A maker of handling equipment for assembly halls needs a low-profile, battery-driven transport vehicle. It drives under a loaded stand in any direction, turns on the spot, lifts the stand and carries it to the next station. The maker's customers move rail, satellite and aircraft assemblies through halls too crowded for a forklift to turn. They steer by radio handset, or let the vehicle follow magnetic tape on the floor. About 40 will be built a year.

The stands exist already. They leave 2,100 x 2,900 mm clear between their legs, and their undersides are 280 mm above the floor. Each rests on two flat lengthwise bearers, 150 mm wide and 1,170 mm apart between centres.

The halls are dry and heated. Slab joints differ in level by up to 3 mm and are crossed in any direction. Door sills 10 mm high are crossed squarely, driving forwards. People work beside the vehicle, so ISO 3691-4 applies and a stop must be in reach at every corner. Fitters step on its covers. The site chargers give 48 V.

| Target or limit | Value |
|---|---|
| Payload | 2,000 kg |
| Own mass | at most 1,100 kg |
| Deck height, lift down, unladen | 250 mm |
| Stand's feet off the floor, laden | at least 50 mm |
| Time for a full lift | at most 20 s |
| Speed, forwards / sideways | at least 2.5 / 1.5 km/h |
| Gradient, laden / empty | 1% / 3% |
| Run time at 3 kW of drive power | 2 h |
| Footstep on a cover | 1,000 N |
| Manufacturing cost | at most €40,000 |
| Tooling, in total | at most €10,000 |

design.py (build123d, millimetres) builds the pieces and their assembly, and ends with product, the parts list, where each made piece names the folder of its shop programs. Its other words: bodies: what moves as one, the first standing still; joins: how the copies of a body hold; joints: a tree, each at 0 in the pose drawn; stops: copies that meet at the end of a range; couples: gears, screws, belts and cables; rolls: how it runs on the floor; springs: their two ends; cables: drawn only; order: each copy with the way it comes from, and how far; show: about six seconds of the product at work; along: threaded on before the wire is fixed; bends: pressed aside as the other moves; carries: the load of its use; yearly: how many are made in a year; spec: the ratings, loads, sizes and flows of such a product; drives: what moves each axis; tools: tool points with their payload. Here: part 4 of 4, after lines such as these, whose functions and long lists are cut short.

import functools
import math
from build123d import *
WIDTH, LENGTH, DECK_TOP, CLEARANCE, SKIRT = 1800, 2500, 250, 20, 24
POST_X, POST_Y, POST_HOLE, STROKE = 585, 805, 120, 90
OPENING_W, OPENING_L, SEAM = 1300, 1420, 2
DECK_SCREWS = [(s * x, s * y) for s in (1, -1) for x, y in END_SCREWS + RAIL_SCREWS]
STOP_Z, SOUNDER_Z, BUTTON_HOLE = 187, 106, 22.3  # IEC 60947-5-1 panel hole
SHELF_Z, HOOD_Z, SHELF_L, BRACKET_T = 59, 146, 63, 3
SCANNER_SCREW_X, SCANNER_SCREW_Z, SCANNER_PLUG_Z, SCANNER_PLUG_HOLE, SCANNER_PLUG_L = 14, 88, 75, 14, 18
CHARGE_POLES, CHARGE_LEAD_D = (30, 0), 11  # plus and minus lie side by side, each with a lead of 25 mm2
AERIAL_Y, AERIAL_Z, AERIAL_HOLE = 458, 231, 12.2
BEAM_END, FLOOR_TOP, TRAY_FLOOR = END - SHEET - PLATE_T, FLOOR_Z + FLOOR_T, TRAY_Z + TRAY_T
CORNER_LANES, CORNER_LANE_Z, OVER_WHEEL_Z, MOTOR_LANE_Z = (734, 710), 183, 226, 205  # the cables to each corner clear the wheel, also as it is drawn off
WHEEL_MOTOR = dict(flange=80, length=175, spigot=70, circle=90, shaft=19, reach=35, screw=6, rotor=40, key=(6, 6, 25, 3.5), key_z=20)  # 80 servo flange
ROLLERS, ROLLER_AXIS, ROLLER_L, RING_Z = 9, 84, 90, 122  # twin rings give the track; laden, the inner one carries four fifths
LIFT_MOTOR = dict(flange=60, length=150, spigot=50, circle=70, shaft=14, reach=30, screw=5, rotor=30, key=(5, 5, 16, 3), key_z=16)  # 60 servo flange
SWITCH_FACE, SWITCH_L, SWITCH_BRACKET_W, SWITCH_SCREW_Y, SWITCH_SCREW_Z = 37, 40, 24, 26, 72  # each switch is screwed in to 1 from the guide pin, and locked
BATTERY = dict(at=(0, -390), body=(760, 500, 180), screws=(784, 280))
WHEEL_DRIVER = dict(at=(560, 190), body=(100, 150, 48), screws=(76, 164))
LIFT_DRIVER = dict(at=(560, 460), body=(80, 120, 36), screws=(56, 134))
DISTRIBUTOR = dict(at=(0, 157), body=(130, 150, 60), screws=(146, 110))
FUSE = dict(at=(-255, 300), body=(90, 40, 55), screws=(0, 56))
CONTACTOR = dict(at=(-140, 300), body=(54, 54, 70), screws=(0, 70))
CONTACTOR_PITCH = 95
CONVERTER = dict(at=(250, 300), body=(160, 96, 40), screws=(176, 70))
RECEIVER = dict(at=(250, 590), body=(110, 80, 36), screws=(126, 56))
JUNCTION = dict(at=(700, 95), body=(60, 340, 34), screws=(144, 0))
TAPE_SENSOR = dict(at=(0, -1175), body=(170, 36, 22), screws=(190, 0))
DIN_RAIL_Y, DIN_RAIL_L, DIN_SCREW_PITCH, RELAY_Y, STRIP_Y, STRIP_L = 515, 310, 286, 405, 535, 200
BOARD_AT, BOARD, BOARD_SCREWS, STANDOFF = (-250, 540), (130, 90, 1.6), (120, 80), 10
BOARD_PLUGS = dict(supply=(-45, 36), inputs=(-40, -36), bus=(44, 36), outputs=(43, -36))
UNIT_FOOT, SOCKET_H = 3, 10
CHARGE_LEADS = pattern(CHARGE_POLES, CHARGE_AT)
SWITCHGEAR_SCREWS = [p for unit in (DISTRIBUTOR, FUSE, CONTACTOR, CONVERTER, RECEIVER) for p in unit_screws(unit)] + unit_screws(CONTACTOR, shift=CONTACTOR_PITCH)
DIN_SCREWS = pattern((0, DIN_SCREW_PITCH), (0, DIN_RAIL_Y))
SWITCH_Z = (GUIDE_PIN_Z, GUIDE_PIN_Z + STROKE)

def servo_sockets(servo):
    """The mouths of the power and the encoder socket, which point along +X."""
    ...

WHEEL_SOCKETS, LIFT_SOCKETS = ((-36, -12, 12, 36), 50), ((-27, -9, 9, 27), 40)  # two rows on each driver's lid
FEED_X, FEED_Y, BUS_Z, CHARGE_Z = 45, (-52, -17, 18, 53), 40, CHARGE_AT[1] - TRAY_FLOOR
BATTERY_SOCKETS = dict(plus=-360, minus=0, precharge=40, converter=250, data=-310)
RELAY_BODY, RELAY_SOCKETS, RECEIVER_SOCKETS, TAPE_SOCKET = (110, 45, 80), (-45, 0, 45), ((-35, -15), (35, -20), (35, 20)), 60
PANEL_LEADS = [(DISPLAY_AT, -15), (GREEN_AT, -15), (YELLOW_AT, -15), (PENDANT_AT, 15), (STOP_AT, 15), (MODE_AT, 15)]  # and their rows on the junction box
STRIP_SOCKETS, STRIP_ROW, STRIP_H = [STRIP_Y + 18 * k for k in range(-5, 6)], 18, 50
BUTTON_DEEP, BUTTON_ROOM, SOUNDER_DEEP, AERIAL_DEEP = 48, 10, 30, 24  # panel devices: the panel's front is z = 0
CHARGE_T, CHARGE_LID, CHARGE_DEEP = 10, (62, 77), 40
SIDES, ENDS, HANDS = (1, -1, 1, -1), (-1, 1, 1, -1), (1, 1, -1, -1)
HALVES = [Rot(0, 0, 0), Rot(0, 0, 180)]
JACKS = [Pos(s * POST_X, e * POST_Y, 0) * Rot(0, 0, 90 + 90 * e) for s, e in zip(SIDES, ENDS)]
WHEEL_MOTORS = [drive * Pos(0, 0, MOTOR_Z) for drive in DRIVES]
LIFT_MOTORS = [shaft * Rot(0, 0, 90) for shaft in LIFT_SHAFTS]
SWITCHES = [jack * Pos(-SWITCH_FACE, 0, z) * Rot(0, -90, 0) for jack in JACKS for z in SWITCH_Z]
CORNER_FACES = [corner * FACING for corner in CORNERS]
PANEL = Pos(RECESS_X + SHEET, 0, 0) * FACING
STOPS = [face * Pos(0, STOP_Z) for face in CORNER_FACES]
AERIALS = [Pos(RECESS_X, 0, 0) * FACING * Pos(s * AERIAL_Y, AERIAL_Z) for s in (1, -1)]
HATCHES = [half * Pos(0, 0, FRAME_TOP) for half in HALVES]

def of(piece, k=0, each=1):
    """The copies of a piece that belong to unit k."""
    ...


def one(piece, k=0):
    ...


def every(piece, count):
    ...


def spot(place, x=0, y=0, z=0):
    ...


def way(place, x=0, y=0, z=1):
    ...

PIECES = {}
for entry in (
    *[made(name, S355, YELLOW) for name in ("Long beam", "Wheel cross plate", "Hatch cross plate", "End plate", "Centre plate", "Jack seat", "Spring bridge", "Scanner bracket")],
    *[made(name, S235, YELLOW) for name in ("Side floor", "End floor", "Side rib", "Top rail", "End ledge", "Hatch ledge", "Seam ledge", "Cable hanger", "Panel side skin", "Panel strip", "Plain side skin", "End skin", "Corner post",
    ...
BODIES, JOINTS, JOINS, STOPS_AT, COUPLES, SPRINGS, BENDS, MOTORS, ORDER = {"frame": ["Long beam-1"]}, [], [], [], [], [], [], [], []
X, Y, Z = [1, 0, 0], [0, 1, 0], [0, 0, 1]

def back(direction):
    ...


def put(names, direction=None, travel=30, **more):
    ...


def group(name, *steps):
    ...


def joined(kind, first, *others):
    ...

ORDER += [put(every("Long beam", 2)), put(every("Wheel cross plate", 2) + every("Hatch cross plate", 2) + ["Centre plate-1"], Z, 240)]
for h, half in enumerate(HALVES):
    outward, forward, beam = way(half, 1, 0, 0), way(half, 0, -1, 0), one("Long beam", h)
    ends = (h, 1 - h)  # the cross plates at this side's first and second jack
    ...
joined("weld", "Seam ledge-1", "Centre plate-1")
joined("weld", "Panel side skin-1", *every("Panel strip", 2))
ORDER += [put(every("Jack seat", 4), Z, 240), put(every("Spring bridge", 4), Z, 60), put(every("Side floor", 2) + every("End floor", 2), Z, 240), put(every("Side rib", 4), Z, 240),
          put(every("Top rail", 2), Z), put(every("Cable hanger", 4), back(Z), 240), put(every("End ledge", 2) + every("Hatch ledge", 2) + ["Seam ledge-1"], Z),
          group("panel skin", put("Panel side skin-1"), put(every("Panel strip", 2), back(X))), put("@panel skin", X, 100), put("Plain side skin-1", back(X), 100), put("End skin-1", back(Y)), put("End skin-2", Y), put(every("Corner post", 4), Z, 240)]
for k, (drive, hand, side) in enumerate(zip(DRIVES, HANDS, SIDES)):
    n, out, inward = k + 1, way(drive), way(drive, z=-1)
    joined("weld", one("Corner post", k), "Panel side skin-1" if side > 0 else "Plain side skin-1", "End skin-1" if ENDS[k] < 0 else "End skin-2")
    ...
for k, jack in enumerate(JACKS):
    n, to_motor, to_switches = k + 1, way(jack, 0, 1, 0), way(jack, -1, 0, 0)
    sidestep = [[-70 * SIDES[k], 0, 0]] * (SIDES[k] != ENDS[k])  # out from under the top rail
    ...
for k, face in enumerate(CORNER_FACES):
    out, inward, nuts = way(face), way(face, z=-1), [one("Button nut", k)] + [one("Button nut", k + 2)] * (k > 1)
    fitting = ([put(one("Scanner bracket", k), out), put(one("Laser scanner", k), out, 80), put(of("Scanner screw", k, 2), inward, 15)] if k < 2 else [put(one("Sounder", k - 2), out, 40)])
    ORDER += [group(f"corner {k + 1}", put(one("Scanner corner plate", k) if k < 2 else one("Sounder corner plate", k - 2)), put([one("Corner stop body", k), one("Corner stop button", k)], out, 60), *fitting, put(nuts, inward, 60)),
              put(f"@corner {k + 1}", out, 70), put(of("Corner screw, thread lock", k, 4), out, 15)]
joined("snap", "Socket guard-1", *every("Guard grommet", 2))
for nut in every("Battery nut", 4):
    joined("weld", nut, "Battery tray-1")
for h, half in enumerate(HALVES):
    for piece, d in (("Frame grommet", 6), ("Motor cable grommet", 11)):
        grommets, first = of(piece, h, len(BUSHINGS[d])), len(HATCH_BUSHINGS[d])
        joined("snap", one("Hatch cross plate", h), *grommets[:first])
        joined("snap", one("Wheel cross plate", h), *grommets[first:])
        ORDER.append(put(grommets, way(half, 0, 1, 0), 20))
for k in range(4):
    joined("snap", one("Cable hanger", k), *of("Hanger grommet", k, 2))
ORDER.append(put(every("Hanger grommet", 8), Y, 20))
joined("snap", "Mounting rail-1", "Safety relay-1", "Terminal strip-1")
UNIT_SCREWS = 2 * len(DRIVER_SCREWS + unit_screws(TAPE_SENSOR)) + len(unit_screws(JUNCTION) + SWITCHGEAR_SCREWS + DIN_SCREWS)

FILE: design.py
ORDER += [
    group("electrics", put("Electrics tray-1"), put(["Power distributor-1", "Main fuse-1", "Contactor-1", "Contactor-2", "DC converter-1", "Radio receiver-1", "Mounting rail-1"], Z, 20),
          put(every("Unit screw, thread lock", UNIT_SCREWS)[-len(SWITCHGEAR_SCREWS + DIN_SCREWS):], Z, 80), put(["Safety relay-1", "Terminal strip-1"], Z, 20),
          put(every("Board standoff", 4), Z, 10), put("Controller board-1", Z, 10), put(every("Board screw", 4), Z, 10)),
    put(["@electrics"], Z, 240), group("battery tray", put("Battery tray-1"), put(every("Battery nut", 4), back(Z), 10)), put("@battery tray", Z, 240),
    *[step for h, half in enumerate(HALVES) for step in (put(of("Tray washer", h, 8)[4:], Z, 30), put(of("Tray washer", h, 8)[:4], way(half, -1, 0, 0), 10), put(of("Tray screw, thread lock", h, 4), way(half, -1, 0, 0), 20))],
    put(every("Wheel servo driver", 4) + every("Lift servo driver", 4) + every("Tape sensor", 2), Z, 230), put("Panel junction box-1", path=[[0, 0, 25], [0, -60, 0], [260, 0, 0]]),
    put(every("Unit screw, thread lock", UNIT_SCREWS)[:-len(SWITCHGEAR_SCREWS + DIN_SCREWS)], Z, 230), put(every("Aerial", 2), X, 30), put(every("Aerial nut", 2), back(X), 30),
    group("guard", put("Socket guard-1"), put(every("Guard grommet", 2), back(X), 10)),
    group("panel", put("Control panel-1"), *[put([one("Push button body", k), head], X, 60) for k, head in enumerate(("Start button-1", "Reset button-1", "Mode button-1"))],
          put(["Panel stop body-1", "Panel stop button-1"], X, 60), put("Pendant socket-1", X, 60), put(every("Button nut", 10)[6:] + ["Pendant nut-1"], back(X), 60),
          put("Display-1", back(X)), put(every("Display screw", 4), X, 15), put(["Charging socket-1", "Charging socket lid-1"], X, 50), put(every("Socket screw", 4), X, 80), put(every("Socket nut", 4), back(X), 20),
          put("@guard", back(X), 50), put(every("Panel screw, thread lock", 8)[6:], X, 15), put(every("Guard nut", 2), back(X), 15)),
    put("Battery-1", Z, 230), put(every("Battery washer", 4), Z, 220), put(every("Battery screw, thread lock", 4), Z, 220),
    put("Deck-1", Z, 40), put(every("Deck screw, thread lock", len(DECK_SCREWS)), Z, 15), put("@panel", X, 100), put(every("Panel screw, thread lock", 6), X, 15)]

for h in range(2):
    hatch = f"hatch {h + 1}"
    BODIES[hatch] = [one("Hatch", h), *of("Hatch rib", h, 2), one("Hatch pull", h), one("Hatch pull nut", h)]
    JOINTS.append({"name": hatch, "type": "slide", "on": "frame", "moves": hatch, "at": spot(HATCHES[h], y=OPENING_L / 4), "axis": Z, "range": [0, 60], "loose": True})
    joined("weld", one("Hatch", h), *of("Hatch rib", h, 2))
    ORDER += [group(hatch, put(one("Hatch", h)), put(of("Hatch rib", h, 2), back(Z)), put(one("Hatch pull", h), Z), put(one("Hatch pull nut", h), back(Z))), put("@" + hatch, Z, 60)]


# ==== Cables. A route is a line from corner to corner; each corner is rounded to 3.3 diameters.
# Between their grommets they are tied into looms that lie in the frame's dressed windows; they are drawn singly and without ties
POWER, SIGNAL, FEEDBACK, BUS = "#e06010 plastic", "black rubber", "#2f8f46 plastic", "#6a3fa0 plastic"
FEED_Z, LINK_Z, AERIAL_LANE_Z, CLIMB_Y = (150, 170, 190, 150), 120, 168, (750, 830)
CABLES = []


def cable(d, finish, *corners, ends_on="frame"):
    points = [Vector(*p) for p in corners]
    ways = [(b - a).normalized() for a, b in zip(points, points[1:])]
    through = [(points[0], ways[0])]
    for point, before, after in zip(points[1:], ways, ways[1:]):
        setback = 3.3 * d * math.tan(math.radians(before.get_angle(after)) / 2)
        through += [(point - before * setback, before), (point + after * setback, after)]
    through.append((points[-1], ways[-1]))
    bodies = ["frame"] * (len(through) - 3) + [ends_on] * 3
    CABLES.append({"d": d, "finish": finish, "through": [[body, [round(v, 2) for v in at], [round(v, 4) for v in heading]] for body, (at, heading) in zip(bodies, through)]})


def arch(start, z, end, *plan):
    """Up from one socket to a level, along it by the plan's corners, and down into another."""
    return [start, *[(p[0], p[1], z) for p in (start, *plan, end)], end]


def lid(unit, x, y, floor=TRAY_FLOOR, shift=0):
    return unit["at"][0] + shift + x, unit["at"][1] + y, floor + unit["body"][2] + SOCKET_H


def wall(unit, side, shift=0):
    return unit["at"][0] + shift + side * (unit["body"][0] / 2 + SOCKET_H), unit["at"][1], TRAY_FLOOR + BUS_Z


def driver(unit, side, end, column, row):
    """row: -1 toward the middle of the vehicle, 1 toward its end."""
    columns, half = WHEEL_SOCKETS if unit is WHEEL_DRIVER else LIFT_SOCKETS
    x, y, z = lid(unit, columns[column], row * half, FLOOR_TOP)
    return side * x, end * y, z


def strip(side, row):
    return side * STRIP_ROW, STRIP_SOCKETS[row], TRAY_FLOOR + STRIP_H + SOCKET_H


def battery(name):
    return BATTERY_SOCKETS[name], BATTERY["at"][1] + BATTERY["body"][1] / 2 + SOCKET_H, TRAY_FLOOR + BUS_Z


def distributor(x, end):
    return x, DISTRIBUTOR["at"][1] + end * (DISTRIBUTOR["body"][1] / 2 + SOCKET_H), TRAY_FLOOR + BUS_Z


def to_corner(start, x, end):
    """From the terminal strip along a lane, and up to the height at which it passes over the wheel."""
    return [*arch(start, CORNER_LANE_Z, (x, end * CLIMB_Y[0], 0), (x, start[1]))[:-1], (x, end * CLIMB_Y[1], OVER_WHEEL_Z)]


def dog_leg(start, end):
    return [start, (start[0], end[1], end[2]), end]


# 48 V from the battery, and into it
cable(14, POWER, *dog_leg(battery("plus"), wall(FUSE, -1)))
cable(14, POWER, wall(FUSE, 1), wall(CONTACTOR, -1))
cable(14, POWER, wall(CONTACTOR, 1), wall(CONTACTOR, -1, CONTACTOR_PITCH))
cable(14, POWER, *dog_leg(distributor(FEED_X, 1), wall(CONTACTOR, 1, CONTACTOR_PITCH)))
cable(14, SIGNAL, battery("minus"), distributor(BATTERY_SOCKETS["minus"], -1))
cable(7, POWER, battery("precharge"), distributor(BATTERY_SOCKETS["precharge"], -1))
for at, finish in zip(CHARGE_LEADS, (POWER, SIGNAL)):
    cable(CHARGE_LEAD_D, finish, spot(PANEL, *at, -CHARGE_DEEP), (BATTERY["body"][0] / 2 + SOCKET_H, *at))
for name, d, finish, end, plan in (("converter", 8, POWER, lid(CONVERTER, 0, -25), []), ("data", 6, BUS, strip(-1, 0), [(BATTERY_SOCKETS["data"], STRIP_SOCKETS[0])])):
    x, _, z = start = battery(name)
    cable(d, finish, start, (x, 100, z), *arch((x, 180, z), LINK_Z, end, *plan)[1:])

# 24 V and the controls
RELAY = [(x, RELAY_Y, TRAY_FLOOR + RELAY_BODY[2] + SOCKET_H) for x in RELAY_SOCKETS]
cable(9, SIGNAL, *arch(lid(CONVERTER, 0, 25), LINK_Z + 5, strip(1, 0), (CONVERTER["at"][0], STRIP_SOCKETS[0])))
cable(8, SIGNAL, *arch(RELAY[2], AERIAL_LANE_Z - 2, strip(1, 9), (RELAY[2][0], STRIP_SOCKETS[6])))
for k in range(2):
    cable(5, SIGNAL, *arch(RELAY[k], 145, lid(CONTACTOR, 0, 0, shift=k * CONTACTOR_PITCH)))
cable(7, BUS, *arch(strip(1, 7), LINK_Z, lid(RECEIVER, *RECEIVER_SOCKETS[0])))
for name, row, plan in (("supply", 10, [(-260, STRIP_SOCKETS[10])]), ("inputs", 9, [(-240, STRIP_SOCKETS[9])]), ("bus", 8, []), ("outputs", 7, [(-120, STRIP_SOCKETS[7])])):
    x, y = BOARD_PLUGS[name]
    cable(6, BUS if name == "bus" else SIGNAL, *arch(strip(-1, row), LINK_Z, (BOARD_AT[0] + x, BOARD_AT[1] + y, TRAY_FLOOR + STANDOFF + BOARD[2] + SOCKET_H), *plan))
JUNCTION_MAIN = lid(JUNCTION, 0, JUNCTION["body"][1] / 2 - 15, FLOOR_TOP)
cable(10, SIGNAL, *arch(strip(1, 1), FEED_Z[0], JUNCTION_MAIN, (JUNCTION_MAIN[0], STRIP_SOCKETS[1])))
for at, row in PANEL_LEADS:
    socket = lid(JUNCTION, row, at[0] - JUNCTION["at"][1], FLOOR_TOP)
    cable(5, SIGNAL, *dog_leg(socket, spot(PANEL, *at, -BUTTON_DEEP)))
TAPE_X, TAPE_Y, TAPE_Z = lid(TAPE_SENSOR, TAPE_SOCKET, 0, FLOOR_TOP)
cable(6, BUS, *arch(strip(1, 10), LINK_Z + 10, (-TAPE_X, -TAPE_Y, TAPE_Z), (-TAPE_X, 675)))
cable(6, BUS, *arch(strip(-1, 1), LINK_Z + 13, (TAPE_X, TAPE_Y, TAPE_Z), (-370, STRIP_SOCKETS[1]), (-370, -60), (-402, -110), (-402, -672), (TAPE_X, -672)))
REAR_AERIAL, FRONT_AERIAL = [spot(aerial, z=-AERIAL_DEEP) for aerial in AERIALS]
REAR_INPUT, FRONT_INPUT = [lid(RECEIVER, *at) for at in RECEIVER_SOCKETS[1:]]
cable(4, SIGNAL, REAR_AERIAL, (775, AERIAL_Y, AERIAL_Z), *arch((775, AERIAL_Y, 0), AERIAL_LANE_Z, REAR_INPUT, (REAR_INPUT[0], AERIAL_Y))[1:])
cable(4, SIGNAL, FRONT_AERIAL, (755, -AERIAL_Y, AERIAL_Z), (755, 60 - AERIAL_Y, MOTOR_LANE_Z), (755, FRONT_INPUT[1], MOTOR_LANE_Z), *arch((755, FRONT_INPUT[1], 0), AERIAL_LANE_Z, FRONT_INPUT)[1:])

# Each side's four drivers: their feeds, and the chain that carries CAN and 24 V for logic and brakes
for side in (1, -1):
    for y, z, (unit, end, column, d) in zip(FEED_Y, FEED_Z, ((WHEEL_DRIVER, -1, 0, 12), (WHEEL_DRIVER, 1, 0, 12), (LIFT_DRIVER, -1, 3, 10), (LIFT_DRIVER, 1, 3, 10))):
        start, socket = lid(DISTRIBUTOR, side * FEED_X, y), driver(unit, side, end, column, -1)
        cable(d, POWER, *arch(start, z, socket, *[(socket[0], start[1])] * (socket[1] != start[1])))
    first = driver(LIFT_DRIVER, side, 1, 2, -1)
    cable(7, BUS, *arch(strip(side, 2), LINK_Z + 8, first, (first[0], STRIP_SOCKETS[2])))
    for a, b in (((LIFT_DRIVER, side, 1, 1, -1), (WHEEL_DRIVER, side, 1, 2, 1)), ((WHEEL_DRIVER, side, 1, 2, -1), (WHEEL_DRIVER, side, -1, 2, -1)), ((WHEEL_DRIVER, side, -1, 2, 1), (LIFT_DRIVER, side, -1, 2, -1))):
        cable(7, BUS, *arch(driver(*a), LINK_Z, driver(*b)))

# Each corner's motors, limit switches, stop button and scanner or sounder
for k, (side, end) in enumerate(zip(SIDES, ENDS)):
    for mouth, d, finish, column, turn_y in zip(servo_sockets(WHEEL_MOTOR), (11, 6), (POWER, FEEDBACK), (1, 0), (780, 762)):
        start, socket = driver(WHEEL_DRIVER, side, end, column, 1), spot(WHEEL_MOTORS[k], *mouth)
        cable(d, finish, *arch(start, MOTOR_LANE_Z, socket, (start[0], end * turn_y), (socket[0], end * turn_y)), ends_on=f"carrier {k + 1}")
    for mouth, d, finish, column, z in zip(servo_sockets(LIFT_MOTOR), (9, 6), (POWER, FEEDBACK), (0, 1), (152, 135)):
        cable(d, finish, *arch(driver(LIFT_DRIVER, side, end, column, 1), z, spot(LIFT_MOTORS[k], *mouth)))
    for n, switch in enumerate(SWITCHES[2 * k:2 * k + 2]):
        tail, clear, socket = spot(switch, z=SWITCH_L), spot(switch, z=SWITCH_L + 18), driver(LIFT_DRIVER, side, end, 2 + n, 1)
        cable(4, SIGNAL, tail, *[clear] * n, *arch(clear, SWITCH_Z[0] + 16 * n, socket, (clear[0], end * 560), (socket[0], end * 560))[1:])
    stop_row, other_row = (4, 3) if end < 0 else (5, 6)
    stop_lane, other_lane = [side * x for x in CORNER_LANES]
    clear = spot(STOPS[k], z=-BUTTON_DEEP - 30)
    cable(6, SIGNAL, *to_corner(strip(side, stop_row), stop_lane, end), (stop_lane, clear[1], OVER_WHEEL_Z), (stop_lane + side * 30, clear[1], OVER_WHEEL_Z), clear, spot(STOPS[k], z=-BUTTON_DEEP))
    high, deep = (SCANNER_PLUG_Z, SCANNER_PLUG_L - BRACKET_T) if k < 2 else (SOUNDER_Z, SOUNDER_DEEP)
    clear = spot(CORNER_FACES[k], 0, high, -SOUNDER_DEEP - 22)
    cable(6, SIGNAL, *to_corner(strip(side, other_row), other_lane, end), (other_lane, clear[1], OVER_WHEEL_Z), (other_lane, *clear[1:]), clear, spot(CORNER_FACES[k], 0, high, -deep))


def lifted(height):
    return {f"post {n}": height for n in range(1, 5)}


product = {
    "name": "Omnidirectional low-profile transport vehicle (Mecanum lifting AGV robot)",
    "yearly": 40,
    "pieces": PIECES,
    "bodies": BODIES,
    "joins": JOINS,
    "joints": JOINTS,
    "stops": STOPS_AT,
    "couples": COUPLES,
    "springs": SPRINGS,
    "bends": BENDS,
    "drives": MOTORS,
    "tools": [{"on": one("Lift pad", k), "at": spot(jack, z=DECK_TOP), "payload_kg": 500} for k, jack in enumerate(JACKS)],
    "carries": [{"on": every("Lift pad", 4), "newtons": 19620}],
    "rolls": {"along": back(Y), "wheels": [[f"wheel {k + 1}", *of("Roller tyre", k, 2 * ROLLERS)] for k in range(4)]},  # it also runs sideways and turns on the spot
    # Rails: 48 V, 200 A from the battery through the main fuse and two contactors to the distributor (50 mm2). The battery's management switches and fuses its other outlets:
    #   precharge (5 A, for two seconds before the contactors close), the DC converter (15 A) and charging (125 A, two leads of 25 mm2). The start button's second contact wakes it, by the data cable.
    #   24 V, 12.5 A from the DC converter to the fused terminal strip. 5 V, 0.5 A and 3.3 V are made on the controller board. No rail is joined to the frame.
    # Wheel motors 1 to 4 (19 A, limited to 42 A): each on its wheel servo driver (25 A, 60 A peak; feed 2 x 4 mm2), by a cable of 4 x 2.5 mm2 with the brake's pair, and an encoder cable.
    # Lift motors 1 to 4 (10 A, limited to 16 A): each on its lift servo driver (12 A, 30 A peak; feed 2 x 2.5 mm2), by a cable of 4 x 1 mm2 with the brake's pair, and an encoder cable.
    # Brakes (24 V, 0.5 A): on the drivers' brake outputs. Each side's chain carries CAN, 24 V for logic, and a switched 24 V for the brakes. Limit switches: two to each lift driver's inputs.
    # Five stop buttons, both scanners' outputs and the radio's stop relays: by the strip to the safety relay, which drops both contactor coils and the brakes' 24 V; the brakes then close.
    # Controller board, by four cables to the strip: supply; CAN (drivers, battery, receiver, tape sensors, display, pendant); inputs (start, reset, mode, relay's state,
    #   both warning fields); outputs (sounders, two button lamps, run enable). The panel's six devices reach the strip through the junction box.
    # There is no fan: the drivers' heat goes into the steel floors.
    "cables": CABLES,
    "order": ORDER,
    "show": [{"move": {"roll": 700}, "seconds": 1.5}, {"move": lifted(STROKE), "seconds": 1.5}, {"move": {"roll": 0}, "seconds": 1.5}, {"move": lifted(0), "seconds": 1.5}],
    "spec": {"size": [None, None, 250], "grams": 1000000, "volts": 48, "watts": 3000, "run_hours": 2,  # the watts are the four wheel motors'; it doesn't lift while it drives
             "loads": [{"on": "Hatch-1", "newtons": 1000, "way": back(Z), "at": [0, OPENING_L / 4, DECK_TOP]}]},  # a person steps on it
}
